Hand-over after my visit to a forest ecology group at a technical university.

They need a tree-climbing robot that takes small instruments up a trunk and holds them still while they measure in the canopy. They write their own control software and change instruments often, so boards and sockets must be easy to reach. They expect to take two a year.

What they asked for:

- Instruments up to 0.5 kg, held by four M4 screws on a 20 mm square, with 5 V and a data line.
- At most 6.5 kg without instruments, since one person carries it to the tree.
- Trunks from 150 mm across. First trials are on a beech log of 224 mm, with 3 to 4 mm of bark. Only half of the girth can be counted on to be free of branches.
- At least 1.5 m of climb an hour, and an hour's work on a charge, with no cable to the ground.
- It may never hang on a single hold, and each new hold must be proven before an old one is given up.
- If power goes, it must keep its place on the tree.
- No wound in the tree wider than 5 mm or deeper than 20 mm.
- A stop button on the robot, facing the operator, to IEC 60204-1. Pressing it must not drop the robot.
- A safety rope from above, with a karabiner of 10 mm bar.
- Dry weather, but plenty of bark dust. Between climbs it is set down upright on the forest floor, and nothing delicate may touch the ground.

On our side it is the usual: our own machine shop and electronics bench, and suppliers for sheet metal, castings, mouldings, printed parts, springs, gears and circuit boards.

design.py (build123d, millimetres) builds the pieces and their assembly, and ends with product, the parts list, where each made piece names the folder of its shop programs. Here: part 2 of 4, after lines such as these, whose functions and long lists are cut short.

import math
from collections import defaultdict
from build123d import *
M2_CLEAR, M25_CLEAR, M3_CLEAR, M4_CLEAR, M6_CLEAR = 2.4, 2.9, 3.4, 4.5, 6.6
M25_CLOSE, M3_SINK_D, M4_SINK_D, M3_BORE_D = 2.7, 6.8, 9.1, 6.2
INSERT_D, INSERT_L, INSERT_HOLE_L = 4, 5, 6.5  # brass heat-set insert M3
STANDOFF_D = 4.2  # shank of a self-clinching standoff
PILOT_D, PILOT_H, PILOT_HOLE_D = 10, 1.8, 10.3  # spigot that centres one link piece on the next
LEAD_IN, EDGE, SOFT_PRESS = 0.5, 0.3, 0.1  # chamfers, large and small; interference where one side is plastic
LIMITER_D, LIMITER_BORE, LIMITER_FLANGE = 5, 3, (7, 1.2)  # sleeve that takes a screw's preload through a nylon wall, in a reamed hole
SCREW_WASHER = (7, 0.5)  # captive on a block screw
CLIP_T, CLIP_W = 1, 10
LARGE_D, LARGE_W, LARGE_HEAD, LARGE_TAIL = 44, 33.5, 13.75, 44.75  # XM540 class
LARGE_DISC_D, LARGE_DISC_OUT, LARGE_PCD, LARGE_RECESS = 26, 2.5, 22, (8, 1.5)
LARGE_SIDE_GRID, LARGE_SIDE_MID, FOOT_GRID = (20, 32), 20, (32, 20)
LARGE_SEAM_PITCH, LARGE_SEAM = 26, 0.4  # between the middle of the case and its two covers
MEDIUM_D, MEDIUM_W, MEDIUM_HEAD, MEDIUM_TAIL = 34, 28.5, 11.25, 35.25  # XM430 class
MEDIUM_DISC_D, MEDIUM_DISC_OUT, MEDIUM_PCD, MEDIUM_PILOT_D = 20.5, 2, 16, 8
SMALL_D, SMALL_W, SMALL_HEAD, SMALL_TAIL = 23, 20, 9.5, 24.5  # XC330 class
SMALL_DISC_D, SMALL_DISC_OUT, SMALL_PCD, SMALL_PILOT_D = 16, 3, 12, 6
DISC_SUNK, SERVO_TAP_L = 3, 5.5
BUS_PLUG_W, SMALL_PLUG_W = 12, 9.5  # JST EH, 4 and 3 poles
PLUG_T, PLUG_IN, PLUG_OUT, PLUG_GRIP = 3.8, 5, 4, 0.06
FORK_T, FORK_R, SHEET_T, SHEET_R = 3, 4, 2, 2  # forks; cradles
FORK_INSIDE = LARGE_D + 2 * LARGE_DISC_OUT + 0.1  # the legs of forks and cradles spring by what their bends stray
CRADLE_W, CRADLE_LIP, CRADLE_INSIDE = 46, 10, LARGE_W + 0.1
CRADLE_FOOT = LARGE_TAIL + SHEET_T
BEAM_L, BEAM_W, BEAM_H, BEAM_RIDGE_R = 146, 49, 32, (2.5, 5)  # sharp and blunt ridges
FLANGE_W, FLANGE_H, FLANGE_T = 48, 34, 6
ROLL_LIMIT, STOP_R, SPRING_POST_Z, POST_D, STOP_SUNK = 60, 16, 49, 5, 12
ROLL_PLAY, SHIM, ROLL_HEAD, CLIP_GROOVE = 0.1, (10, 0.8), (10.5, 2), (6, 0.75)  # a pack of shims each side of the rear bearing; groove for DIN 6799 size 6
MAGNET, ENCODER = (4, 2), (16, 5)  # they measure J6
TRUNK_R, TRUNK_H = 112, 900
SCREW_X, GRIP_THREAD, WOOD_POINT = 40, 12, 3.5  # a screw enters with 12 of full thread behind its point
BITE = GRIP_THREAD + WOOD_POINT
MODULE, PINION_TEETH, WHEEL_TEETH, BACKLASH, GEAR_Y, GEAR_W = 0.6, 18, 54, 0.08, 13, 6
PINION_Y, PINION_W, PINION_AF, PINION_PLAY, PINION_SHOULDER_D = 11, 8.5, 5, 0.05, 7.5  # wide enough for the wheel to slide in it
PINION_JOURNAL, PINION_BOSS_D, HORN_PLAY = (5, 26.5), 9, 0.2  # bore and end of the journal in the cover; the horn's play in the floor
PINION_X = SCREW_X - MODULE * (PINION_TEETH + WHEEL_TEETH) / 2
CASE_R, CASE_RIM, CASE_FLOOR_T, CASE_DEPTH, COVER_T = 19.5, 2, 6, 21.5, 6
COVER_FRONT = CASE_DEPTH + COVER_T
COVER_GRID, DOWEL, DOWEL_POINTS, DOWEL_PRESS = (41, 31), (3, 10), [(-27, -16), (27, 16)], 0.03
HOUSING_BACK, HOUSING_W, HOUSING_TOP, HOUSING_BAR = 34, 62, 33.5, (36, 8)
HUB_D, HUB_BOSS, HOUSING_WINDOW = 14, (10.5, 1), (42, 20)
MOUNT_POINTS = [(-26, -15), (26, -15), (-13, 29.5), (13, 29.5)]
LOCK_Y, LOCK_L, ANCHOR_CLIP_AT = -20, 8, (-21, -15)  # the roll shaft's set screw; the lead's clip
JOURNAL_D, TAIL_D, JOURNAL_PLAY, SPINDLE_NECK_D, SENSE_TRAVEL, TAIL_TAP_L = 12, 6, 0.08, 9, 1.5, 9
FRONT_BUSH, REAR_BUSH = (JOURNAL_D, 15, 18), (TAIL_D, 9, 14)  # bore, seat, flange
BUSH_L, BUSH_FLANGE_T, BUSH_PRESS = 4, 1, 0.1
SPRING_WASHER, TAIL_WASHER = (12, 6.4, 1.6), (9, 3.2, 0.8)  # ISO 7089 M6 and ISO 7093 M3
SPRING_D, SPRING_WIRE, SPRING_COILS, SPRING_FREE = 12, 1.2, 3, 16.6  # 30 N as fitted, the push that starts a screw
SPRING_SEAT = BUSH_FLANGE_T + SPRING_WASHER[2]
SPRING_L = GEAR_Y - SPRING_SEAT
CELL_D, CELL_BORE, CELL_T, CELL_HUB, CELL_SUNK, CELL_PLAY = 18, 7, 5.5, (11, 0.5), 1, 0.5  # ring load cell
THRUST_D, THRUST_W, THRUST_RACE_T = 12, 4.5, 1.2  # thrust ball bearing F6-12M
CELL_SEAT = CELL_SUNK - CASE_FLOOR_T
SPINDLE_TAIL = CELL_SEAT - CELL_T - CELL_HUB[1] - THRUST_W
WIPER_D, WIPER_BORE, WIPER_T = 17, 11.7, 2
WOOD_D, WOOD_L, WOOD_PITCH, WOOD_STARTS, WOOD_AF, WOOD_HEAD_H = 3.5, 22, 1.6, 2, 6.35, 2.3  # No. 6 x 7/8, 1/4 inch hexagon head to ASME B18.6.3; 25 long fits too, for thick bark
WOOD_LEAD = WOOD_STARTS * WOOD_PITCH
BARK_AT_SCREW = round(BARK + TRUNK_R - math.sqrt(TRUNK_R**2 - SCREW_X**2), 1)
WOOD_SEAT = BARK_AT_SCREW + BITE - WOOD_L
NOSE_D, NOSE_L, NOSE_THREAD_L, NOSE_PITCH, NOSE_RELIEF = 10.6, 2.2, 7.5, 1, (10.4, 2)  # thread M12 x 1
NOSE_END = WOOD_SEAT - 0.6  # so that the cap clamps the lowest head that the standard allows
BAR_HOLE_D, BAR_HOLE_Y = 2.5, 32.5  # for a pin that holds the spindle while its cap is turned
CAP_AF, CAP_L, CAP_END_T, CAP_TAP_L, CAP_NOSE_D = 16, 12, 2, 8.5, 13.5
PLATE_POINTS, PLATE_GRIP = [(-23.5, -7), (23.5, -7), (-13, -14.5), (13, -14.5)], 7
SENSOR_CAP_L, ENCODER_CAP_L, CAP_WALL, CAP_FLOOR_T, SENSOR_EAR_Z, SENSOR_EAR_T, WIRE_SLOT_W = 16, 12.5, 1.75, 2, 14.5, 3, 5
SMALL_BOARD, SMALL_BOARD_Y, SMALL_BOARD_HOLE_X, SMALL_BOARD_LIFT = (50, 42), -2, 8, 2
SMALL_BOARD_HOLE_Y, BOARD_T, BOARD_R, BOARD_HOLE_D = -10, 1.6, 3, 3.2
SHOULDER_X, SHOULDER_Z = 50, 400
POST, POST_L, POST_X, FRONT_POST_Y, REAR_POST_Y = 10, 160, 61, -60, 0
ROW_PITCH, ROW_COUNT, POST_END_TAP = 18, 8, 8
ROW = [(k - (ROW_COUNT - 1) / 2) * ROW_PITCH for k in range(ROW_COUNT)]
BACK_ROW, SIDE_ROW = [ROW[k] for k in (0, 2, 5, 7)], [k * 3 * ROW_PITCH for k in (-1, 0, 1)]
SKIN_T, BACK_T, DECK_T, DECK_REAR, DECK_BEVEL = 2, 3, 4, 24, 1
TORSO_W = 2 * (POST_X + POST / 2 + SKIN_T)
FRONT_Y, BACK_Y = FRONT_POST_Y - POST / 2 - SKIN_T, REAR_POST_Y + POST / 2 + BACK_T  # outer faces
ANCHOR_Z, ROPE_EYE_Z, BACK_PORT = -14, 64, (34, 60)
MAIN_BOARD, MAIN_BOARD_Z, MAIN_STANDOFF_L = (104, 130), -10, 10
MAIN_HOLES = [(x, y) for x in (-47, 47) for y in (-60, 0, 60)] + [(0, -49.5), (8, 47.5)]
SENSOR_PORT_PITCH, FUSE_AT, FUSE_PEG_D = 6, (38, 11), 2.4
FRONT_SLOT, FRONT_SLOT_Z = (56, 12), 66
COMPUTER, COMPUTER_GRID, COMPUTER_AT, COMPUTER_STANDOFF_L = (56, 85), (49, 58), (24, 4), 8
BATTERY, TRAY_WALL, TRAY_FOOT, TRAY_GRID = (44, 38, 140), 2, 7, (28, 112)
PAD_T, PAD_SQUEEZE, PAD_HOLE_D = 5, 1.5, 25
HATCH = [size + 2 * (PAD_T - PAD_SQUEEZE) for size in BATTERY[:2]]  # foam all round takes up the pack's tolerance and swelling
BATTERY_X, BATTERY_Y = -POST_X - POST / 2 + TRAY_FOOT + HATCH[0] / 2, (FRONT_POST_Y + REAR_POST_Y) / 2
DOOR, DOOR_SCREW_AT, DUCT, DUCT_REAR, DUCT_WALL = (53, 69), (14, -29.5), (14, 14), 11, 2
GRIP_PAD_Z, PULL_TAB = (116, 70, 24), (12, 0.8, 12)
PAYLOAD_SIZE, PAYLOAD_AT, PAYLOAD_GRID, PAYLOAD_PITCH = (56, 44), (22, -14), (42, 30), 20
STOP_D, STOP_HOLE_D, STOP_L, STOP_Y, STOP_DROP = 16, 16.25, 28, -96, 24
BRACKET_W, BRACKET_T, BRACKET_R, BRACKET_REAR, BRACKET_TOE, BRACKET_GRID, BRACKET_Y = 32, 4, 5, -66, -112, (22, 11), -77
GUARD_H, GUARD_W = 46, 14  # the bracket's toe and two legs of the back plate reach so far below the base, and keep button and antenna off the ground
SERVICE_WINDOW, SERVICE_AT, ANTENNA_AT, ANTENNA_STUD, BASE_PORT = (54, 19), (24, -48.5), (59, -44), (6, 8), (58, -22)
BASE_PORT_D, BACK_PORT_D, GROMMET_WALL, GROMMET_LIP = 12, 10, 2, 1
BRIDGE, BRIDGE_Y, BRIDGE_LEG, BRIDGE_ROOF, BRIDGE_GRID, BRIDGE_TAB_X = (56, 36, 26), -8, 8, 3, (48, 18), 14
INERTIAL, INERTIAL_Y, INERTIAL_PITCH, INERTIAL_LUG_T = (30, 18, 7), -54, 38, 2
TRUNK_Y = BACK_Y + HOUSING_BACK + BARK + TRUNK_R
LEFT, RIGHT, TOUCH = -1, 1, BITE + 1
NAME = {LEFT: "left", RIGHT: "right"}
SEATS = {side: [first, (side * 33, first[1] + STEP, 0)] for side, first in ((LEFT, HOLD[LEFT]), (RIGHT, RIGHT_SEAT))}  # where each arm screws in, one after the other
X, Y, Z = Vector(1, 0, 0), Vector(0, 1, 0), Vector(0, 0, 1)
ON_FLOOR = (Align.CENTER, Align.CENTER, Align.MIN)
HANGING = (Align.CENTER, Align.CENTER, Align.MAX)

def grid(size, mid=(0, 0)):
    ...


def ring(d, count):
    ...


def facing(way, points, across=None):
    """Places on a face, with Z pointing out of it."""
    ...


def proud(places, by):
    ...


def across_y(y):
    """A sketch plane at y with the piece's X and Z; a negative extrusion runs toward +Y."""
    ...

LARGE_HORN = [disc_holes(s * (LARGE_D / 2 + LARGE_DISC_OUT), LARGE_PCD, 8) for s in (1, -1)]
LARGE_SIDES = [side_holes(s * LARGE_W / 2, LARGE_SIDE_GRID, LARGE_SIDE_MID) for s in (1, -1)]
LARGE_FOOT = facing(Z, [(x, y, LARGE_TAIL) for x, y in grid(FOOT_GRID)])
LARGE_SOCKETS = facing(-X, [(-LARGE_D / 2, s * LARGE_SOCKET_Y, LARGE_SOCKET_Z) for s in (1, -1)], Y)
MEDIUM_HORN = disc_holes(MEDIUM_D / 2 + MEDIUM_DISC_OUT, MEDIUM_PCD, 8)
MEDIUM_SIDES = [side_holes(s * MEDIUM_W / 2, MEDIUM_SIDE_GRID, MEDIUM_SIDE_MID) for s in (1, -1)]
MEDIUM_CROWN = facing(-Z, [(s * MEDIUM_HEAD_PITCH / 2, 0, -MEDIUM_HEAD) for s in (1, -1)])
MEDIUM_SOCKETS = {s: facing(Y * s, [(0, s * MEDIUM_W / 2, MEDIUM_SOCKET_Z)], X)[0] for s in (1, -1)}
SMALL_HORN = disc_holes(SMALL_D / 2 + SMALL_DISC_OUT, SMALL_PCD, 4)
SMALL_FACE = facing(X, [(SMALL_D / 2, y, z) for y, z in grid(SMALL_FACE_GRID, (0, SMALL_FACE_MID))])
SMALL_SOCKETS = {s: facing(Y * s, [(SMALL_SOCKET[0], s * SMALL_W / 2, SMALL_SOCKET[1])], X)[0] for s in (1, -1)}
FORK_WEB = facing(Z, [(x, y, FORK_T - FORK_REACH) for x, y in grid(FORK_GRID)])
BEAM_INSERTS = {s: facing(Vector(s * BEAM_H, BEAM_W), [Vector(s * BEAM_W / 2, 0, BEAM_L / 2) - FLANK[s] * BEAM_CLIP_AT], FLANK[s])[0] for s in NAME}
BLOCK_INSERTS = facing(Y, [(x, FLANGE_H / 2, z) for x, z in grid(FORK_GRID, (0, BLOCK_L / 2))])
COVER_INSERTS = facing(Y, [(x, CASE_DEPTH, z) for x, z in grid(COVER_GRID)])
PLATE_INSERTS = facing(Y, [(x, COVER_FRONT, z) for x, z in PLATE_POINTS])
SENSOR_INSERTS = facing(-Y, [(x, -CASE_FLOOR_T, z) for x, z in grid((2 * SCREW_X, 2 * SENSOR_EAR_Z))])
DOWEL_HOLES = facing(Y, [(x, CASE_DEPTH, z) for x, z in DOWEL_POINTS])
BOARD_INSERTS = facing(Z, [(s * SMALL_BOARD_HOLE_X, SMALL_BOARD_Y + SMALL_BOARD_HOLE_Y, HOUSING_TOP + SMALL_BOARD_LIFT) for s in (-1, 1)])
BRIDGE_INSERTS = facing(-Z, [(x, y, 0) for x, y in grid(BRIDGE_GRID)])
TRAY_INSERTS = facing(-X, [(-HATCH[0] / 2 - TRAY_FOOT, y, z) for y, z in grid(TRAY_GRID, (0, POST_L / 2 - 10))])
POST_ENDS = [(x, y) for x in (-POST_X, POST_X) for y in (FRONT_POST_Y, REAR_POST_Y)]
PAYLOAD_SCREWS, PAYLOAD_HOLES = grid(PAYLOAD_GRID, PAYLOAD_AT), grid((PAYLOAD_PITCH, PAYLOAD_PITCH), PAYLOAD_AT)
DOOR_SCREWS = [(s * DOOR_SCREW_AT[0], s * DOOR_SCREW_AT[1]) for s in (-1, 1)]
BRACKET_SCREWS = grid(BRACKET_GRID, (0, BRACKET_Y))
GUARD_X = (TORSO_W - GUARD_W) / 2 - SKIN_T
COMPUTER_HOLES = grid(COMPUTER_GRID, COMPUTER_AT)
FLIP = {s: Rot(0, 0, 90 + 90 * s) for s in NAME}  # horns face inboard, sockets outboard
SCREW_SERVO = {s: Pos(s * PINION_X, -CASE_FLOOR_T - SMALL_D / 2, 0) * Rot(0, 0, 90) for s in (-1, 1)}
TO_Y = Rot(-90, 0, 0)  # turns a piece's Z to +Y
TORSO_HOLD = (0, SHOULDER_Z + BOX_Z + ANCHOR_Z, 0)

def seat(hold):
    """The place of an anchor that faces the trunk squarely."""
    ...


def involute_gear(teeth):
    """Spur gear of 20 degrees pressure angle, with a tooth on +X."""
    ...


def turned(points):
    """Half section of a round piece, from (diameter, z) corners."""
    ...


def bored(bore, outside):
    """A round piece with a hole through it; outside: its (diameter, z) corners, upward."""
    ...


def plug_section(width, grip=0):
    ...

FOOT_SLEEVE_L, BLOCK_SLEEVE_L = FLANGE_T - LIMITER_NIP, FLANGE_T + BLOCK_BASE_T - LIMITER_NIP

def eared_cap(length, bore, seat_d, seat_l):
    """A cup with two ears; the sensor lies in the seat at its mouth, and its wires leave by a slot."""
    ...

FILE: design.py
def make_sensor_cap():
    """It covers the load cell, the thrust bearing and the spindle's tail, and takes no load."""
    return eared_cap(SENSOR_CAP_L, THRUST_D + 1, CELL_D + CELL_PLAY, CELL_T - CELL_SUNK + CELL_PLAY)


def make_encoder_cap():
    return eared_cap(ENCODER_CAP_L, ENCODER[0] + 0.3, ENCODER[0] + 0.3, ENCODER_CAP_L - CAP_FLOOR_T)


HORN_Y, PINION_SOCKET = SMALL_DISC_OUT - CASE_FLOOR_T, (SMALL_PILOT_D + 0.05, 2.2)


def pinion_shaft_profile():
    """From its journal down to the horn, before the hexagon is cut."""
    journal, end, step = PINION_JOURNAL[0] - JOURNAL_PLAY, PINION_JOURNAL[1], PINION_Y + PINION_W
    return [(journal - 2 * LEAD_IN, end), (journal, end - LEAD_IN), (journal, step), (PINION_SHOULDER_D, step), (PINION_SHOULDER_D, 0), (SMALL_DISC_D, 0), (SMALL_DISC_D, HORN_Y)]


def make_pinion_shaft():
    """Screwed to the servo's horn, and borne in the cover at its other end."""
    with BuildPart() as shaft:
        revolve(turned([(0, PINION_JOURNAL[1]), *pinion_shaft_profile(), (0, HORN_Y)]), Axis.Z)
        with BuildSketch(Plane.XY.offset(PINION_Y)):
            Circle(PINION_SHOULDER_D)
            RegularPolygon((PINION_AF - PINION_PLAY) / 2, 6, major_radius=False, mode=Mode.SUBTRACT)
        extrude(amount=PINION_W, mode=Mode.SUBTRACT)
        with Locations((0, 0, HORN_Y)):
            Hole(PINION_SOCKET[0] / 2, PINION_SOCKET[1])
        with Locations(*ring(SMALL_PCD, 4)):
            Hole(M2_CLEAR / 2)
    return shaft.part


def make_pinion():
    with BuildPart() as pinion:
        extrude(involute_gear(PINION_TEETH), PINION_W)
        with BuildSketch():
            RegularPolygon(PINION_AF / 2, 6, major_radius=False)
        extrude(amount=PINION_W, mode=Mode.SUBTRACT)
    return pinion.part


THREAD_END = NOSE_END - NOSE_L
THREAD_START = THREAD_END - NOSE_THREAD_L


def spindle_tail_profile():
    """From its end up to the wheel. The neck guides the spring, and its shoulder ends the slide."""
    tail, shoulder = TAIL_D - JOURNAL_PLAY, SPRING_SEAT + SENSE_TRAVEL
    return [(tail - 2 * EDGE, SPINDLE_TAIL), (tail, SPINDLE_TAIL + EDGE), (tail, shoulder), (SPINDLE_NECK_D, shoulder), (SPINDLE_NECK_D, GEAR_Y)]


def make_spindle():
    """One piece with its wheel: it slides in its bushes and in the greased mesh, and no sliding face carries the torque. The slot in its nose drives the wood screw's head."""
    journal, relief = JOURNAL_D - JOURNAL_PLAY, THREAD_START - NOSE_RELIEF[1]
    with BuildPart() as spindle:
        revolve(turned([(0, SPINDLE_TAIL), *spindle_tail_profile(), (journal, GEAR_Y), (journal, relief), (NOSE_RELIEF[0], relief), (NOSE_RELIEF[0], THREAD_START),
                        (JOURNAL_D, THREAD_START), (JOURNAL_D, THREAD_END - (JOURNAL_D - NOSE_D) / 2), (NOSE_D, THREAD_END), (NOSE_D, NOSE_END), (0, NOSE_END)]), Axis.Z)
        extrude(Plane.XY.offset(GEAR_Y) * involute_gear(WHEEL_TEETH), GEAR_W)
        with Locations((0, 0, SPINDLE_TAIL)):
            Hole(3 / 2, TAIL_TAP_L)
            Hole(2.5 / 2, TAIL_TAP_L + 2)
        with Locations((0, 0, WOOD_SEAT - WOOD_HEAD_H)):
            Box(JOURNAL_D, WOOD_AF + 0.1, WOOD_HEAD_H, align=ON_FLOOR, mode=Mode.SUBTRACT)
        with Locations(*facing(X, [(0, 0, BAR_HOLE_Y)])):
            Hole(BAR_HOLE_D / 2)
    return spindle.part


def make_screw_cap():
    with BuildPart() as cap:
        with BuildSketch():
            RegularPolygon(CAP_AF / 2, 6, major_radius=False)
        extrude(amount=CAP_L)
        revolve(turned([(CAP_NOSE_D, CAP_L), (CAP_NOSE_D + 8, CAP_L - 4), (CAP_NOSE_D + 8, CAP_L)]), Axis.Z, mode=Mode.SUBTRACT)  # clears the bark of a thin trunk
        Hole(JOURNAL_D / 2, CAP_TAP_L)
        Hole((JOURNAL_D - NOSE_PITCH) / 2, CAP_L - CAP_END_T)
        Hole(WOOD_D / 2 + 0.05)
    return cap.part


def bush_bore(size):
    """As turned: it closes to size when pressed in."""
    return size[0] + BUSH_PRESS / 2


def flanged_bush(size):
    """Its seat is knurled."""
    bore, seat, flange = bush_bore(size), size[1] + BUSH_PRESS, size[2]
    with BuildPart() as bush:
        revolve(turned([(bore, -BUSH_L), (seat - 2 * LEAD_IN, -BUSH_L), (seat, LEAD_IN - BUSH_L), (seat, 0), (flange, 0),
                        (flange, BUSH_FLANGE_T), (bore + 2 * EDGE, BUSH_FLANGE_T), (bore, BUSH_FLANGE_T - EDGE)]), Axis.Z)
    return bush.part


def make_front_bush():
    return flanged_bush(FRONT_BUSH)


def make_rear_bush():
    """The spring's washer turns on its flange."""
    return flanged_bush(REAR_BUSH)


def tube(outside, bore, length):
    with BuildPart() as piece:
        Cylinder(outside / 2, length, align=ON_FLOOR)
        Hole(bore / 2)
    return piece.part


def make_wiper():
    return tube(WIPER_D, WIPER_BORE, WIPER_T)


def make_spindle_spring():
    return tube(SPRING_D, SPRING_D - 2 * SPRING_WIRE, SPRING_L)


def make_anchor_board():
    with BuildPart() as board:
        with BuildSketch():
            RectangleRounded(*SMALL_BOARD, BOARD_R)
            with Locations((-SMALL_BOARD_HOLE_X, SMALL_BOARD_HOLE_Y), (SMALL_BOARD_HOLE_X, SMALL_BOARD_HOLE_Y)):
                Circle(BOARD_HOLE_D / 2, mode=Mode.SUBTRACT)
        extrude(amount=BOARD_T)
    return board.part


# ================================================================ torso pieces
# Holes that are drilled after cutting: (diameter, points), in the plate's own X and Y
SHOULDER_FEET = [(s * SHOULDER_X + x, y) for s in NAME for y, x in grid(FOOT_GRID)]
DECK_DRILLED = [(M25_CLEAR, SHOULDER_FEET), (M3_CLEAR, grid(BRIDGE_GRID, (0, BRIDGE_Y)))]
INERTIAL_HOLES = [(s * INERTIAL_PITCH / 2, INERTIAL_Y) for s in (-1, 1)]
FRONT_STANDOFFS = [(x, y + MAIN_BOARD_Z) for x, y in MAIN_HOLES] + COMPUTER_HOLES


def deck_outline():
    with BuildSketch() as outline:
        with Locations((0, (FRONT_Y + DECK_REAR) / 2)):
            RectangleRounded(TORSO_W, DECK_REAR - FRONT_Y, 2)
        with Locations((0, DECK_REAR)):
            RectangleRounded(50, 24, 5, mode=Mode.SUBTRACT)  # way for the safety rope and the shoulder leads
        with GridLocations(2 * SHOULDER_X, 0, 2, 1):
            Circle(PILOT_HOLE_D / 2, mode=Mode.SUBTRACT)
    return outline.sketch


def make_deck():
    with BuildPart() as deck:
        extrude(deck_outline(), DECK_T)
        with BuildSketch(Plane.YZ):  # bevel along the front edge
            with Locations((FRONT_Y, DECK_T)):
                RegularPolygon(DECK_BEVEL, 4)
        extrude(amount=TORSO_W, both=True, mode=Mode.SUBTRACT)
        for d, points in DECK_DRILLED + [(3, INERTIAL_HOLES)]:
            with Locations(*points):
                Hole(d / 2)
        with Locations(*[(x, y, DECK_T) for x, y in POST_ENDS]):
            CounterSinkHole(M3_CLEAR / 2, M3_SINK_D / 2, counter_sink_angle=90)
    return deck.part


BASE_TAPPED = [(4, PAYLOAD_SCREWS + [(BATTERY_X + x, BATTERY_Y + y) for x, y in DOOR_SCREWS]), (3, BRACKET_SCREWS), (ANTENNA_STUD[0], [ANTENNA_AT])]


def base_outline():
    with BuildSketch() as outline:
        with Locations((0, (FRONT_Y + BACK_Y) / 2)):
            RectangleRounded(TORSO_W, BACK_Y - FRONT_Y, 2)
        with Locations((0, FRONT_Y)):  # tongue for the stop bracket
            RectangleRounded(BRACKET_W, 2 * (FRONT_Y - STOP_Y - BRACKET_T - BRACKET_R), 2)
        fillet([v for v in outline.vertices() if abs(v.Y - FRONT_Y) < 0.01 and abs(v.X) < BRACKET_W], 3)
        with Locations(*[(s * (GUARD_X + GUARD_W / 2), BACK_Y) for s in NAME]):  # the back plate's legs pass here
            Rectangle(2 * GUARD_W + 2 * EDGE, 2 * BACK_T + 2 * EDGE, mode=Mode.SUBTRACT)
        with Locations((BATTERY_X, BATTERY_Y)):
            RectangleRounded(*HATCH, 2, mode=Mode.SUBTRACT)
        with Locations(SERVICE_AT):  # under the computer's USB and Ethernet sockets
            RectangleRounded(*SERVICE_WINDOW, 3, mode=Mode.SUBTRACT)
        with Locations(*PAYLOAD_HOLES):  # for the tips of the payload's screws
            Circle(2.5, mode=Mode.SUBTRACT)
        with Locations(BASE_PORT):
            Circle(BASE_PORT_D / 2, mode=Mode.SUBTRACT)
    return outline.sketch


def make_base_plate():
    with BuildPart() as base:
        extrude(base_outline(), DECK_T)
        for d, points in BASE_TAPPED:
            with Locations(*points):
                Hole(d / 2)
        with Locations(*facing(-Z, [(x, y, 0) for x, y in POST_ENDS])):
            CounterSinkHole(M3_CLEAR / 2, M3_SINK_D / 2, counter_sink_angle=90)
    return base.part


def payload_outline():
    with BuildSketch() as outline:
        with Locations(PAYLOAD_AT):
            RectangleRounded(*PAYLOAD_SIZE, 2)
    return outline.sketch


def make_payload_plate():
    """Takes the instruments; its own screws lie flush, so that these may overhang it."""
    with BuildPart() as plate:
        extrude(payload_outline(), DECK_T)
        with Locations(*PAYLOAD_HOLES):
            Hole(4 / 2)
        with Locations(*facing(-Z, [(x, y, 0) for x, y in PAYLOAD_SCREWS])):
            CounterSinkHole(M4_CLEAR / 2, M4_SINK_D / 2, counter_sink_angle=90)
    return plate.part


def make_battery_door():
    """Its duct guards the pack's leads up to the front; it comes off without unthreading them."""
    width, depth = DUCT
    with BuildPart() as door:
        with BuildSketch():
            RectangleRounded(*DOOR, 3)
        extrude(amount=-DECK_T)
        for grow, mode in ((DUCT_WALL, Mode.ADD), (0, Mode.SUBTRACT)):
            with BuildSketch(across_y(DUCT_REAR + grow)) as section:
                Rectangle(width + 2 * grow, depth + grow, align=(Align.CENTER, Align.MAX))
                fillet(section.vertices().group_by(Axis.Y)[0], 2 + grow)
            extrude(amount=DUCT_REAR + grow + DOOR[1] / 2, mode=mode)
        with Locations(*DOOR_SCREWS):
            Hole(M4_CLEAR / 2)
    return door.part


def make_stop_bracket():
    """Holds the stop button out in front of the torso, facing the operator; its toe reaches under the mushroom."""
    t, back = BRACKET_T, STOP_Y + BRACKET_T
    outer, inner = [(STOP_Y, 0), (back, -GUARD_H)], [(STOP_Y, t - GUARD_H), (back, -t)]
    with BuildPart() as bracket:
        with BuildSketch(Plane.YZ) as section:
            Polygon((BRACKET_REAR, 0), outer[0], inner[0], (BRACKET_TOE, t - GUARD_H), (BRACKET_TOE, -GUARD_H), outer[1], inner[1], (BRACKET_REAR, -t), align=None)
            for corners, radius in ((outer, BRACKET_R + t), (inner, BRACKET_R)):
                fillet([v for v in section.vertices() if any(math.dist((v.X, v.Y), corner) < 0.01 for corner in corners)], radius)
        extrude(amount=BRACKET_W / 2, both=True)
        fillet([e for e in bracket.edges().filter_by(Axis.Z) if not BRACKET_TOE + 1 < e.center().Y < BRACKET_REAR - 1], 2)
        with Locations(*facing(-Y, [(0, STOP_Y, -STOP_DROP)])):
            Hole(STOP_HOLE_D / 2, t)
        with Locations(*BRACKET_SCREWS):
            Hole(M3_CLEAR / 2, t)
    return bracket.part


def front_outline():
    with BuildSketch() as outline:
        RectangleRounded(TORSO_W, POST_L, 1)
        with Locations(*[(s * POST_X, z) for s in NAME for z in ROW]):
            Circle(M3_CLEAR / 2, mode=Mode.SUBTRACT)
        with Locations((0, FRONT_SLOT_Z)):
            SlotOverall(*FRONT_SLOT, mode=Mode.SUBTRACT)
        with Locations((-22, MAIN_BOARD_Z)):
            RectangleRounded(32, 104, 6, mode=Mode.SUBTRACT)  # lightening window behind the board
    return outline.sketch


def make_front_plate():
    with BuildPart() as plate:
        extrude(front_outline(), SKIN_T)
        with Locations(*FRONT_STANDOFFS):
            Hole(STANDOFF_D / 2)
    return plate.part


def back_outline():
    with BuildSketch() as outline:
        RectangleRounded(TORSO_W - 2 * SKIN_T, POST_L, 1)
        with Locations(*[(s * GUARD_X, -POST_L / 2) for s in NAME]):
            RectangleRounded(GUARD_W, 2 * (DECK_T + GUARD_H), 4)
        with Locations(*[(s * POST_X, z) for s in NAME for z in BACK_ROW], *[(x, z + ANCHOR_Z) for x, z in MOUNT_POINTS]):
            Circle(M3_CLEAR / 2, mode=Mode.SUBTRACT)
        for at, d in (((0, ANCHOR_Z), HUB_BOSS[0] + 0.3), ((0, ROPE_EYE_Z), M6_CLEAR), (BACK_PORT, BACK_PORT_D)):
            with Locations(at):
                Circle(d / 2, mode=Mode.SUBTRACT)
        with Locations((0, -57)):
            with GridLocations(32, 0, 3, 1):
                RectangleRounded(24, 26, 5, mode=Mode.SUBTRACT)  # air comes in here
    return outline.sketch


def make_back_plate():
    with BuildPart() as plate:
        extrude(back_outline(), BACK_T)
    return plate.part


def make_side_plate():
    front, top = FRONT_Y + SKIN_T, POST_L / 2
    with BuildPart() as plate:
        with BuildSketch() as outline:
            Polygon((front, -top), (BACK_Y, -top), (BACK_Y, top - 50), (DECK_REAR - 2, top - 8), (DECK_REAR - 2, top), (front, top), align=None)
            fillet(outline.vertices(), 1)
            with Locations(*[(y, z) for y in (FRONT_POST_Y, REAR_POST_Y) for z in SIDE_ROW], *[(BATTERY_Y + p.position.Y, p.position.Z - top) for p in TRAY_INSERTS]):
                Circle(M3_CLEAR / 2, mode=Mode.SUBTRACT)
        extrude(amount=SKIN_T)
    return plate.part


def make_corner_post():
    with BuildPart() as post:
        Box(POST, POST, POST_L)
        with Locations(*facing(Y, [(0, 0, z) for z in ROW]), *facing(X, [(0, 0, z) for z in SIDE_ROW])):
            Hole(3 / 2)
        with Locations((0, 0, POST_L / 2), (0, 0, -POST_L / 2)):
            Hole(3 / 2, POST_END_TAP)
            Hole(2.5 / 2, POST_END_TAP + 2.5)
    return post.part


def make_cable_bridge():
    """Fills the gap between the shoulder servos and keeps their leads down."""
    width, depth, height = BRIDGE
    with BuildPart() as bridge:
        Box(width, depth, height, align=ON_FLOOR)
        fillet(bridge.edges().filter_by(Axis.Y).group_by(Axis.Z)[-1], 2)
        with BuildSketch(Plane.XZ):
            RectangleRounded(width - 2 * BRIDGE_LEG, 2 * (height - BRIDGE_ROOF), 3)
        extrude(amount=depth, both=True, mode=Mode.SUBTRACT)
        with Locations(*[(s * BRIDGE_TAB_X, 1.25 - depth / 2, height) for s in (-1, 1)]):
            Box(7, 2.5, 13, align=HANGING)
        with Locations(*BRIDGE_INSERTS):
            Hole(INSERT_D / 2, INSERT_HOLE_L)
    return bridge.part


BATTERY_Z = PAD_T - PAD_SQUEEZE - DECK_T  # the pack stands on one pad, and under another
TRAY_ROOM = (*HATCH, BATTERY_Z + BATTERY[2] + PAD_T - PAD_SQUEEZE)
# two pads on each broad face and one on each narrow one; they also hold the pack by friction while the door is off
GRIP_PADS = [facing(-X * s, [(s * HATCH[0] / 2, 0, z)], Z)[0] if z == GRIP_PAD_Z[1] else facing(-Y * s, [(0, s * HATCH[1] / 2, z)], X * s)[0] for z in GRIP_PAD_Z for s in (-1, 1)]


def make_battery_tray():
    """A sleeve, open below, that stands over the hatch in the base plate. The pack lies on foam alone, and may be 4 thicker or wider."""
    width, depth, height = TRAY_ROOM
    with BuildPart() as tray:
        Box(width + 2 * TRAY_WALL, depth + 2 * TRAY_WALL, height + TRAY_WALL, align=ON_FLOOR)
        fillet(tray.edges().filter_by(Axis.Z), 2)
        with Locations(*TRAY_INSERTS):
            Cylinder(5, TRAY_FOOT, align=HANGING)
        Box(width, depth, height, align=ON_FLOOR, mode=Mode.SUBTRACT)
        chamfer(tray.faces().sort_by(Axis.Z)[0].inner_wires()[0].edges(), 2 * LEAD_IN)
        for plane, heights, window in ((Plane.XZ, (0,), (width - 14, 48)), (Plane.YZ, (-36, 36), (depth - 14, 24))):
            with BuildSketch(plane):
                with Locations(*[(0, GRIP_PAD_Z[1] + z) for z in heights]):
                    RectangleRounded(*window, 6)
            extrude(amount=width, both=True, mode=Mode.SUBTRACT)
        with Locations((0, 0, height)):
            Hole(PAD_HOLE_D / 2, TRAY_WALL)  # lets warm air out
        with Locations(*TRAY_INSERTS):
            Hole(INSERT_D / 2, TRAY_FOOT)
    return tray.part


def make_battery_pad():
    with BuildPart() as pad:
        with BuildSketch():
            RectangleRounded(BATTERY[0] - 2, BATTERY[1] - 2, 3)
            Circle(PAD_HOLE_D / 2, mode=Mode.SUBTRACT)
            Rectangle(DUCT[0], BATTERY[1], align=(Align.CENTER, Align.MAX), mode=Mode.SUBTRACT)  # open toward the duct
        extrude(amount=PAD_T)
    return pad.part


def make_main_board():
    with BuildPart() as board:
        with BuildSketch():
            RectangleRounded(*MAIN_BOARD, BOARD_R)
            with Locations(*MAIN_HOLES):
                Circle(BOARD_HOLE_D / 2, mode=Mode.SUBTRACT)
            with Locations(FUSE_AT):
                Circle(FUSE_PEG_D / 2, mode=Mode.SUBTRACT)
        extrude(amount=BOARD_T)
    return board.part


# ================================================================ bought parts
def servo_case(depth, width, head, tail, disc_d, discs, corner, taps, tap_d, sockets, plug_w=BUS_PLUG_W):
    with BuildPart() as case:
        with Locations((0, 0, (tail - head) / 2)):
            Box(depth, width, head + tail)
        chamfer(case.edges().filter_by(Axis.X), corner)
        with Locations(*facing(X, [(depth / 2, 0, 0)])):
            Hole(disc_d / 4 + 0.03, depth - DISC_SUNK + 0.1)
        with Locations(*facing(X, [(s * depth / 2, 0, 0) for s in discs])):
            Hole(disc_d / 2 + 0.2, DISC_SUNK)
        with Locations(*taps):
            Hole(tap_d / 2, SERVO_TAP_L)
        for socket in sockets:
            extrude(socket * plug_section(plug_w), -PLUG_IN, mode=Mode.SUBTRACT)
    return case.part


def servo_output(depth, disc_d, out, discs, taps, tap_d, pilot=None):
    """Output shaft with its horn, and the idler disc where there is one."""
    thick = out + DISC_SUNK - 0.05
    with BuildPart() as output:
        with Locations(Plane.YZ):
            Cylinder(disc_d / 4, depth - 2 * DISC_SUNK + 0.1)
        for s in discs:
            with Locations(*facing(X * s, [(s * (depth / 2 + out), 0, 0)])):
                Cylinder(disc_d / 2, thick, align=HANGING)
                chamfer(output.edges().sort_by(Axis.X)[-1 if s > 0 else 0], EDGE if pilot else LEAD_IN)
                if pilot:
                    Cylinder(pilot / 2, 2, align=ON_FLOOR)
                    chamfer(output.edges().group_by(Axis.X)[-1], 0.3)
                else:
                    Hole(LARGE_RECESS[0] / 2, LARGE_RECESS[1])
        with Locations(*taps):
            Hole(tap_d / 2, thick)
    return output.part


LARGE_TAPS = LARGE_SIDES[0] + LARGE_SIDES[1] + LARGE_FOOT
MEDIUM_TAPS = MEDIUM_SIDES[0] + MEDIUM_SIDES[1] + MEDIUM_CROWN

def make_large_servo_case():
    with BuildPart() as case:
        add(servo_case(LARGE_D, LARGE_W, LARGE_HEAD, LARGE_TAIL, LARGE_DISC_D, (1, -1), 2, LARGE_TAPS, 2.5, LARGE_SOCKETS))
        corners = grid((27, 52), (0, (LARGE_TAIL - LARGE_HEAD) / 2))
        with Locations(*facing(X, [(s * LARGE_D / 2, y, z) for s in (-1, 1) for y, z in corners])):
            Hole(2, 0.8)  # sunk heads of the case screws
        with BuildSketch(*[Plane.YZ.offset(s * LARGE_SEAM_PITCH / 2) for s in (-1, 1)]):
            with Locations((0, (LARGE_TAIL - LARGE_HEAD) / 2)):
                Rectangle(LARGE_W, LARGE_HEAD + LARGE_TAIL)
                RectangleRounded(LARGE_W - 2 * LARGE_SEAM, LARGE_HEAD + LARGE_TAIL - 2 * LARGE_SEAM, 3.5, mode=Mode.SUBTRACT)
        extrude(amount=LARGE_SEAM / 2, both=True, mode=Mode.SUBTRACT)
    return case.part


def make_large_servo_output():
    return servo_output(LARGE_D, LARGE_DISC_D, LARGE_DISC_OUT, (1, -1), LARGE_HORN[0] + LARGE_HORN[1], 2.5)


def make_medium_servo_case():
    return servo_case(MEDIUM_D, MEDIUM_W, MEDIUM_HEAD, MEDIUM_TAIL, MEDIUM_DISC_D, (1,), 2, MEDIUM_TAPS, 2.5, MEDIUM_SOCKETS.values())


def make_medium_servo_output():
    return servo_output(MEDIUM_D, MEDIUM_DISC_D, MEDIUM_DISC_OUT, (1,), MEDIUM_HORN, 2, MEDIUM_PILOT_D)


def make_small_servo_case():
    return servo_case(SMALL_D, SMALL_W, SMALL_HEAD, SMALL_TAIL, SMALL_DISC_D, (1,), 1, SMALL_FACE, 2, SMALL_SOCKETS.values(), SMALL_PLUG_W)


def make_small_servo_output():
    return servo_output(SMALL_D, SMALL_DISC_D, SMALL_DISC_OUT, (1,), SMALL_HORN, 2, SMALL_PILOT_D - 0.04)


def bus_plug(width):
    with BuildPart() as plug:
        extrude(Plane.XY.offset(-PLUG_IN) * plug_section(width, PLUG_GRIP), PLUG_IN + PLUG_OUT)
    return plug.part


def make_thrust_bearing_seat():
    """The housing washer with the balls in their cage."""
    race = THRUST_W - THRUST_RACE_T
    return bored(TAIL_D + 0.2, [(THRUST_D - 0.4, THRUST_RACE_T), (THRUST_D - 0.4, race), (THRUST_D, race), (THRUST_D, THRUST_W)])


def outer_ring(d, width, lands, flange=None):
    """With the balls and seals; lands: the inner ring's outside, and the outer ring's bore."""
    with BuildPart() as outer:
        Cylinder(d / 2, width, align=ON_FLOOR)
        chamfer(outer.edges().filter_by(GeomType.CIRCLE), 0.3)
        if flange:
            Cylinder(flange[0] / 2, flange[1], align=ON_FLOOR)
        Hole(lands[0] / 2 + 0.03)
        with Locations((0, 0, 0), (0, 0, width)):
            Hole(lands[1] / 2, 0.3)
    return outer.part


def spring_post(reach):
    """Threaded M3 below z = 0, with a groove for the spring's hook at reach, and a head beyond it."""
    neck, head, top = POST_D - 1.2, reach + 3.2, reach + 5.5
    with BuildPart() as post:
        revolve(turned([(0, -4), (3, -4), (3, 0), (POST_D, 0), (POST_D, reach - 0.6), (neck, reach - 0.6), (neck, reach + 0.6), (POST_D, reach + 0.6),
                        (POST_D, head), (POST_D + 3, head), (POST_D + 3, top), (0, top)]), Axis.Z)
        with BuildSketch(Plane.XY.offset(top)):
            RegularPolygon(1.25, 6, major_radius=False)
        extrude(amount=-2, mode=Mode.SUBTRACT)
    return post.part


def make_wood_screw():
    """Its twin thread runs out on a needle point, so that it draws itself in from the first turn."""
    core, needle = 2.3, 5.5
    with BuildPart() as screw:
        revolve(turned([(0, 0), (WOOD_D, 0), (WOOD_D, WOOD_POINT - WOOD_L), (0.2, -WOOD_L), (0, -WOOD_L)]), Axis.Z)
        with BuildPart(mode=Mode.PRIVATE) as groove:
            with BuildLine() as path:
                Helix(WOOD_LEAD, WOOD_LEAD, core / 2)
            with BuildSketch(Plane.XZ):
                Polygon((0.3, -0.1), (WOOD_D / 2 + 0.05, -0.75), (WOOD_D / 2 + 0.05, 0.75), (0.3, 0.1), align=None)
            sweep(path=path.line, is_frenet=True)
        for turn in range(5):
            for start in range(WOOD_STARTS):
                add(groove.part.moved(Pos(0, 0, 0.9 - WOOD_L + turn * WOOD_LEAD) * Rot(0, 0, 360 * start / WOOD_STARTS)), mode=Mode.SUBTRACT)
        revolve(turned([(0, 0), (core, 0), (core, needle - WOOD_L), (0.1, -WOOD_L), (0, -WOOD_L)]), Axis.Z)
        with BuildSketch():
            RegularPolygon(WOOD_AF / 2, 6, major_radius=False)
        extrude(amount=WOOD_HEAD_H)
    return screw.part


def make_load_cell():
    """Its ring stands on the gear case; the thrust bearing presses its hub."""
    return bored(CELL_BORE, [(CELL_D, 0), (CELL_D, CELL_T), (CELL_HUB[0], CELL_T), (CELL_HUB[0], CELL_T + CELL_HUB[1])])


def make_battery():
    with BuildPart() as pack:
        with BuildSketch():
            RectangleRounded(*BATTERY[:2], 3)
        extrude(amount=BATTERY[2])
        fillet(pack.edges().group_by(Axis.Z)[-1], 2)
        with Locations((0, DUCT_REAR - 3)):
            Box(*PULL_TAB, align=HANGING)
    return pack.part


def make_computer():
    """Raspberry Pi 4 form: the sockets face down."""
    with BuildPart() as computer:
        with BuildSketch():
            with Locations((0, -10)):
                RectangleRounded(*COMPUTER, 3)
            with Locations(*grid(COMPUTER_GRID)):
                Circle(2.7 / 2, mode=Mode.SUBTRACT)
        extrude(amount=BOARD_T)
        for x, y, size in ((-19, -45, (13, 17, 16)), (-1, -45, (13, 17, 16)), (17, -43, (16, 21, 13.5)), (-24.5, 0, (5, 51, 8.5)), (4, 3, (15, 15, 9))):
            with Locations((x, y, BOARD_T)):
                Box(*size, align=ON_FLOOR)
    return computer.part


def make_inertial_sensor():
    with BuildPart() as sensor:
        Box(*INERTIAL, align=ON_FLOOR)
        chamfer(sensor.edges().group_by(Axis.Z)[-1], 1)
        with BuildSketch():
            SlotCenterToCenter(INERTIAL_PITCH, 8)
            with GridLocations(INERTIAL_PITCH, 0, 2, 1):
                Circle(M3_CLEAR / 2, mode=Mode.SUBTRACT)
        extrude(amount=INERTIAL_LUG_T)
    return sensor.part


def make_stop_button():
    with BuildPart() as button:
        revolve(turned([(0, -STOP_L), (14, -STOP_L), (14, -12), (STOP_D, -12), (STOP_D, 0), (20, 0), (20, 4), (12, 4), (12, 9), (29, 11), (29, 17), (22, 20), (0, 21)]), Axis.Z)
    return button.part


def make_antenna():
    stud_d, stud_l = ANTENNA_STUD
    with BuildPart() as antenna:
        revolve(turned([(0, -stud_l), (stud_d, -stud_l), (stud_d, 0), (10, 0), (10, 6), (7, 28), (5, 30), (0, 30)]), Axis.Z)
    return antenna.part


def disc(d, height):
    with BuildPart() as piece:
        Cylinder(d / 2, height, align=ON_FLOOR)
    return piece.part


def make_dowel():
    with BuildPart() as dowel:
        Cylinder(DOWEL[0] / 2, DOWEL[1], align=ON_FLOOR)
        chamfer(dowel.edges().filter_by(GeomType.CIRCLE), EDGE)
    return dowel.part


def make_set_screw():
    with BuildPart() as screw:
        Cylinder(3 / 2, LOCK_L, align=HANGING)
        chamfer(screw.edges().sort_by(Axis.Z)[0], 0.35)
        with BuildSketch():
            RegularPolygon(1.5 / 2, 6, major_radius=False)
        extrude(amount=-2, mode=Mode.SUBTRACT)
    return screw.part


def make_rope_eye():
    with BuildPart() as eye:
        Cylinder(3, 12, align=HANGING)
        Cylinder(8.5, 5, align=ON_FLOOR)
        with Locations(Location((0, 0, 15), (90, 0, 0))):
            Torus(11, 3)
    return eye.part


def p_clip(bore, reach):
    with BuildPart() as clip:
        with BuildSketch(Plane.XZ):
            with Locations((-CLIP_W / 2, 0)):
                Rectangle(reach + CLIP_W / 2, 2 * CLIP_T, align=(Align.MIN, Align.MIN))
            with Locations((reach, bore / 2 + CLIP_T)):
                Circle(bore / 2 + CLIP_T)
                Circle(bore / 2, mode=Mode.SUBTRACT)
        extrude(amount=CLIP_W / 2, both=True)
        Hole(M3_CLEAR / 2)
    return clip.part


def grommet(hole, panel):
    lip, bore = hole + 2 * GROMMET_LIP, hole - 2 * GROMMET_WALL
    with BuildPart() as rubber:
        revolve(turned([(bore, -GROMMET_LIP), (hole, -GROMMET_LIP), (lip, 0), (hole, 0), (hole, panel), (lip, panel), (hole, panel + GROMMET_LIP), (bore, panel + GROMMET_LIP)]), Axis.Z)
    return rubber.part


def make_trunk():
    """The test log, which is not drilled."""
    with BuildPart() as trunk:
        Cylinder(TRUNK_R, TRUNK_H, align=ON_FLOOR)
        for around, height, _ in (TORSO_HOLD, *SEATS[LEFT], *SEATS[RIGHT]):
            with Locations(*[Pos(0, -TRUNK_Y, 0) * seat((around, height, 0)) * Pos(s * SCREW_X, BARK_AT_SCREW, 0) * TO_Y for s in (-1, 1)]):
                Hole(WOOD_D / 2, BITE)
    return trunk.part


HEADS = {  # diameter, height, key
    ("ISO4762", 2): (3.8, 2, 1.5), ("ISO4762", 2.5): (4.5, 2.5, 2), ("ISO4762", 3): (5.5, 3, 2.5), ("ISO4762", 4): (7, 4, 3),
    ("ISO7380", 2.5): (4.7, 1.4, 1.5), ("ISO7380", 3): (5.7, 1.65, 2), ("ISO10642", 3): (6.72, 0, 2), ("ISO10642", 4): (8.96, 0, 2.5),
}


def machine_screw(standard, d, length):
    across, high, key = HEADS[standard, d]
    head = {"ISO4762": [(d, 0), (across, 0), (across, high)],
            "ISO7380": [(d, 0), (across, 0), (across, 0.15 * high), (0.8 * across, 0.65 * high), (0.5 * across, high)],
            "ISO10642": [(d, (d - across) / 2), (across, 0)]}[standard]
    with BuildPart() as screw:
        revolve(turned([(0, -length), (d, -length), *head, (0, high)]), Axis.Z)
        with BuildSketch(Plane.XY.offset(high)):
            RegularPolygon(key / 2, 6, major_radius=False)
        extrude(amount=-0.45 * d, mode=Mode.SUBTRACT)
    return screw.part


BLOCK_SCREW_L = 16


def make_block_screw():
    with BuildPart() as screw:
        add(machine_screw("ISO4762", 3, BLOCK_SCREW_L).moved(Pos(0, 0, SCREW_WASHER[1])))
        Cylinder(SCREW_WASHER[0] / 2, SCREW_WASHER[1], align=ON_FLOOR)
    return screw.part


def hexagon_nut(d, across, high):
    with BuildPart() as nut:
        with BuildSketch():
            RegularPolygon(across / 2, 6, major_radius=False)
            Circle(d / 2, mode=Mode.SUBTRACT)
        extrude(amount=high)
    return nut.part


def make_insert():
    with BuildPart() as insert:
        Cylinder(INSERT_D / 2, INSERT_L, align=HANGING)
        Hole(3 / 2)
    return insert.part


def make_e_clip():
    with BuildPart() as clip:
        with BuildSketch():
            Circle(6)
            Circle(CLIP_GROOVE[0] / 2, mode=Mode.SUBTRACT)
            with Locations((6, 0)):
                Rectangle(12, 5.2, mode=Mode.SUBTRACT)
        extrude(amount=0.7)
    return clip.part


# ================================================================ where each copy sits, on which body, and how it gets there
PLACES, BODIES, JOINS = defaultdict(list), defaultdict(list, torso=[]), []
JOINTS, DRIVES, COUPLES, STOPS, SPRINGS, CABLES, TOOLS = [], [], [], [], [], [], []
SCREWS = {
    "Horn screw": ("ISO4762", 2.5, 6), "Cradle screw": ("ISO7380", 2.5, 6), "Foot screw": ("ISO4762", 2.5, 14), "Deck screw": ("ISO4762", 2.5, 10),
    "Wrist screw": ("ISO4762", 2.5, 10), "Button screw": ("ISO7380", 3, 8), "Short button screw": ("ISO7380", 3, 6),
    "Cap screw": ("ISO4762", 3, 8), "Plate screw": ("ISO4762", 3, 12), "Sunk screw": ("ISO10642", 3, 10), "Small screw": ("ISO4762", 2, 8),
    "Pinion screw": ("ISO4762", 2, 6), "Payload screw": ("ISO10642", 4, 8), "Cross screw": ("ISO7380", 3, 12),
    "Hub screw": ("ISO4762", 2, 16), "Door screw": ("ISO4762", 4, 8),
}  # all that go into metal, but for the door's, and the screw caps, take medium threadlocker
# Peak is the stall torque at 11.1 V; rated is the continuous torque, a fifth of it. A step of 100 takes 180 s with its rests, and no servo passes its rating in the rms:
#   to start a screw an arm leans on one point at a time with 30 N, for the 4.6 s that bury the point under the bark: 5 N m at most, and 1.9 at J5
#   that is 18 s a step for each arm, its own two screws and the torso's; the torso hangs on both arms for 35 s more, at 2.7 N m
#   the controller keeps a free arm folded so that it asks no more than rated for longer than a reach, and rests on all three anchors when a servo is warm
LARGE_DRIVE = {"rated": 2, "peak": 10, "speed": 168, "brake": False}  # 272:1
MEDIUM_DRIVE = {"rated": 0.76, "peak": 3.8, "speed": 258, "brake": False}  # 353:1
# A screw takes up to 0.8 N m in beech, for 24 s of a step. It is seated by force: the controller stops when its load cell shows a pull of 150 N.
# That pull is the proof of the hold, and asks nothing of the arms: no anchor is freed until each screw of the other two has kept it for 2 s.
# A screw that never gets there sits in bark, and is set anew. The servo's current limit, 1.3 N m or 510 N, stays under the 760 N that strip the thread in the wood.
SCREW_DRIVE = {"rated": 0.41, "peak": 2.05, "speed": 208, "brake": False}  # 181:1 and 54:18, at 90 % efficiency
RANGES = {"lift": (-90, 90), "elbow": (-155, 0), "wrist": (-5, 195), "turn": (-120, 120), "roll": (-ROLL_LIMIT, ROLL_LIMIT)}
SWING_IN, SWING_OUT = 30, 100
PAYLOAD_KG = 0.5


def point(frame, *at):
    return list((frame * Pos(*at)).position) if at else list(frame.position)


def way(frame, direction):
    return list((frame * Pos(direction)).position - frame.position)


def fit(piece, body, *places):
    """Notes copies of a piece on a body, and gives their names."""
    names = [f"{piece}-{len(PLACES[piece]) + k + 1}" for k in range(len(places))]
    PLACES[piece] += places
    BODIES[body] += names
    return names


def put(copies, frame=None, direction=Z, travel=30):
    return {"put": copies, "from": way(frame, direction), "travel": travel} if frame else {"put": copies}


def group(name, steps, frame, direction, travel):
    return [{"group": name, "steps": steps}, put([f"@{name}"], frame, direction, travel)]


def fasten(piece, body, frame, holes, grip=0):
    """One step: screws into holes that face the same way, with their heads grip above them."""
    places = [frame * hole for hole in proud(holes, grip)]
    return put(fit(piece, body, *places), places[0], Z, 20)


def tuck(piece, body, frame, places, direction, host=None):
    """Two steps: fasteners that come in from both sides of a beam, between its flanges."""
    sides = {s: fit(piece, body, *[frame * place for place in places if place.position.Y * s > 0]) for s in (-1, 1)}
    JOINS.extend([name, host, "press"] for names in sides.values() for name in names if host)
    return [{"put": names, "path": [way(frame, direction * 16), way(frame, Y * s * 40)]} for s, names in sides.items()]


def press(piece, body, host, frame, holes, travel=10):
    # bushes, sleeves and pilots are pressed; inserts are melted in by their knurls, and plugs latch
    places = [frame * hole for hole in holes]
    names = fit(piece, body, *places)
    JOINS.extend([name, host, "press"] for name in names)
    return put(names, places[0], Z, travel)


def hinge(name, on, moves, frame, axis, limits=None, drawn=0, **more):
    JOINTS.append({"name": name, "type": "hinge", "on": on, "moves": moves, "at": point(frame), "axis": way(frame, axis), **more})
    if limits:
        JOINTS[-1]["range"] = [round(limit - drawn, 2) for limit in limits]


def servo(size, case_body, case_place, output_body, output_place):
    return fit(f"{size} servo case", case_body, case_place) + fit(f"{size} servo output", output_body, output_place)


def cradled(unit, body, place, piece="Servo cradle"):
    return [put(unit), put(fit(piece, body, place), place, Z, 60),
            *[fasten("Cradle screw", body, place, holes, (CRADLE_INSIDE - LARGE_W) / 2 + SHEET_T) for holes in LARGE_SIDES]]


def horn_screws(body, place, fork):
    """The pilots centre a fork on both discs; then the screws go in."""
    outside = FORK_INSIDE / 2 + FORK_T
    return [*[press("Horn pilot", body, fork, place, facing(X * s, [(s * outside, 0, 0)])) for s in (1, -1)],
            *[fasten("Horn screw", body, place, holes, outside - LARGE_D / 2 - LARGE_DISC_OUT) for holes in LARGE_HORN]]


def clipped(piece, body, frame, hole, screw="Button screw", direction=Z):
    return [put(fit(piece, body, frame * hole), frame * hole, direction, 20), fasten(screw, body, frame, [hole], 2 * CLIP_T)]


def screw_unit(name, body, frame, s, housing, cover):
    """One screw drive. Gives the steps for inside the gear case, and those for after its cover is on.

    The spring draws the spindle's tail against the thrust bearing and the load cell, which reads 30 N less the push on the point, or 30 N more than the screw's pull."""
    axis = frame * Pos(s * SCREW_X, 0, 0) * TO_Y
    spin = axis * Rot(0, 0, 180 / WHEEL_TEETH)
    case_place, pinion_place = frame * SCREW_SERVO[s], frame * Pos(s * PINION_X, 0, 0) * TO_Y
    pinion_body, seat_body, spindle_body = f"{name} pinion", f"{name} spring seat", f"{name} spindle"
    unit = servo("Small", body, case_place, pinion_body, case_place)
    shaft, pinion = fit("Pinion shaft", pinion_body, pinion_place), fit("Pinion", pinion_body, pinion_place * Pos(0, 0, PINION_Y))
    washer, spindle = fit("Spring washer", seat_body, spin * Pos(0, 0, BUSH_FLANGE_T)), fit("Spindle", spindle_body, spin)
    spring = fit("Spindle spring", seat_body, spin * Pos(0, 0, SPRING_SEAT))
    thrust = fit("Thrust bearing washer", spindle_body, spin * Pos(0, 0, SPINDLE_TAIL)) + fit("Thrust bearing seat", body, axis * Pos(0, 0, SPINDLE_TAIL))
    tail = Pos(0, 0, SPINDLE_TAIL) * Rot(180, 0, 0)
    cell, wiper = fit("Load cell", body, axis * Pos(0, 0, CELL_SEAT) * Rot(180, 0, 0)), fit("Wiper", body, axis * Pos(0, 0, COVER_FRONT - WIPER_T))
    JOINS.extend([[*cell, housing, "glue"], [*wiper, cover, "glue"]])
    inside = [
        press("Rear bush", body, housing, axis, [Location()]),
        put(unit, frame, -Y, 40), fasten("Small screw", body, case_place, SMALL_FACE, CASE_FLOOR_T - 2.2),
        put(shaft, axis), fasten("Pinion screw", pinion_body, case_place, SMALL_HORN, -HORN_Y), put(pinion, axis),
        put(washer, axis), put(spring, axis), put(spindle, axis, Z, 45),
    ]
    front_bush = press("Front bush", body, cover, axis, [Pos(0, 0, CASE_DEPTH) * Rot(180, 0, 0)])
    outside = [
        put(cell, axis, -Z, 20), put(thrust, axis, -Z, 15), put(fit("Tail washer", spindle_body, spin * tail), axis, -Z, 10),
        fasten("Button screw", spindle_body, spin, [tail], TAIL_WASHER[2]),
        put(fit("Sensor cap", body, axis * Pos(0, 0, -CASE_FLOOR_T) * Rot(180, 0, 90 - 90 * s)), axis, -Z, 25),
        fasten("Cap screw", body, frame, [hole for hole in SENSOR_INSERTS if hole.position.X * s > 0], SENSOR_EAR_T),
        put(wiper, axis),
        put(fit("Wood screw", spindle_body, spin * Pos(0, 0, WOOD_SEAT) * Rot(180, 0, 0)), axis),
        put(fit("Screw cap", spindle_body, spin * Pos(0, 0, WOOD_SEAT + CAP_END_T - CAP_L)), axis, Z, 40),
        press("Small plug", body, unit[0], case_place, [SMALL_SOCKETS[-s]], 6),
    ]
    hinge(f"{name} screw", body, seat_body, axis, Z)
    hinge(f"{name} servo", body, pinion_body, pinion_place, Z)
    JOINTS.append({"name": f"{name} contact", "type": "slide", "on": seat_body, "moves": spindle_body, "at": point(axis), "axis": way(axis, -Z), "range": [0, SENSE_TRAVEL]})
    COUPLES.append({"follows": f"{name} servo", "drive": f"{name} screw", "ratio": -WHEEL_TEETH / PINION_TEETH, "between": pinion + spindle})
    DRIVES.append({"joint": f"{name} screw", "by": unit, **SCREW_DRIVE})
    STOPS.extend([{"joint": f"{name} contact", "at": 0, "between": thrust}, {"joint": f"{name} contact", "at": SENSE_TRAVEL, "between": spindle + washer}])
    SPRINGS.append({"copy": spring[0], "from": [seat_body, point(axis, 0, 0, SPRING_SEAT)], "to": [spindle_body, point(axis, 0, 0, GEAR_Y)]})
    return inside, front_bush, outside


def anchor(name, body, frame, *more_inserts):
    """The steps for an anchor without its support plate."""
    housing, cover = fit("Anchor housing", body, frame), fit("Anchor cover", body, frame)
    units = [screw_unit(f"{name} {k}", body, frame, s, *housing, *cover) for k, s in ((1, -1), (2, 1))]
    steps = [put(housing), *[press("Insert", body, *housing, frame, holes, 20) for holes in (COVER_INSERTS, SENSOR_INSERTS, BOARD_INSERTS, *more_inserts)]]
    steps += [press("Dowel", body, *housing, frame, proud(DOWEL_HOLES, -DOWEL[1] / 2)), *units[0][0], *units[1][0]]
    steps += group(f"{name} cover", [put(cover), press("Insert", body, *cover, frame, PLATE_INSERTS), units[0][1], units[1][1]], frame, Y, 35)
    steps += [fasten("Cap screw", body, frame, COVER_INSERTS, COVER_T / 2), *units[0][2], *units[1][2]]
    steps += [put(fit("Anchor board", body, frame * Pos(0, SMALL_BOARD_Y, HOUSING_TOP + SMALL_BOARD_LIFT)), frame),
              fasten("Short button screw", body, frame, BOARD_INSERTS, BOARD_T)]
    return steps


def support_plate(body, frame):
    return [put(fit("Support plate", body, frame), frame, Y, 45), fasten("Plate screw", body, frame, PLATE_INSERTS, PLATE_GRIP)]


def link(side, unit, body, frame, next_fork, piece, cradle):
    """Servo, cradle, beam with its harness clip, angle block and the fork of the next joint."""
    case, beam, block = frame * FLIP[side], frame * Pos(0, 0, CRADLE_FOOT), frame * Pos(0, 0, CRADLE_FOOT + BEAM_L)
    beam_name, block_name, clip, (fork, fork_place) = fit(piece, body, beam), fit("Angle block", body, block), BEAM_INSERTS[side], next_fork
    corners, feet = [Pos(x, y, 0) for x, y in grid(FOOT_GRID)], proud(LARGE_FOOT, SHEET_T + FOOT_SLEEVE_L)
    return [
        *cradled(unit, body, case, cradle),
        *group(f"{body} beam", [put(beam_name), press("Insert", body, *beam_name, beam, [clip]), *tuck("Foot sleeve", body, case, feet, Z, *beam_name)], frame, Z, 30),
        *tuck("Foot screw", body, case, proud(feet, LIMITER_FLANGE[1]), Z),
        *tuck("Block sleeve", body, block, [corner * Pos(0, 0, -FLANGE_T) * Rot(180, 0, 0) for corner in corners], -Z, *beam_name),
        *group(f"{body} block", [put(block_name), press("Insert", body, *block_name, block, BLOCK_INSERTS)], frame, Z, 20),
        fasten("Block screw", body, block, corners, BLOCK_SLEEVE_L - FLANGE_T),
        put([fork], fork_place), fasten("Button screw", body, fork_place, FORK_WEB),
        *clipped("Cable clip", body, beam, clip),
    ]
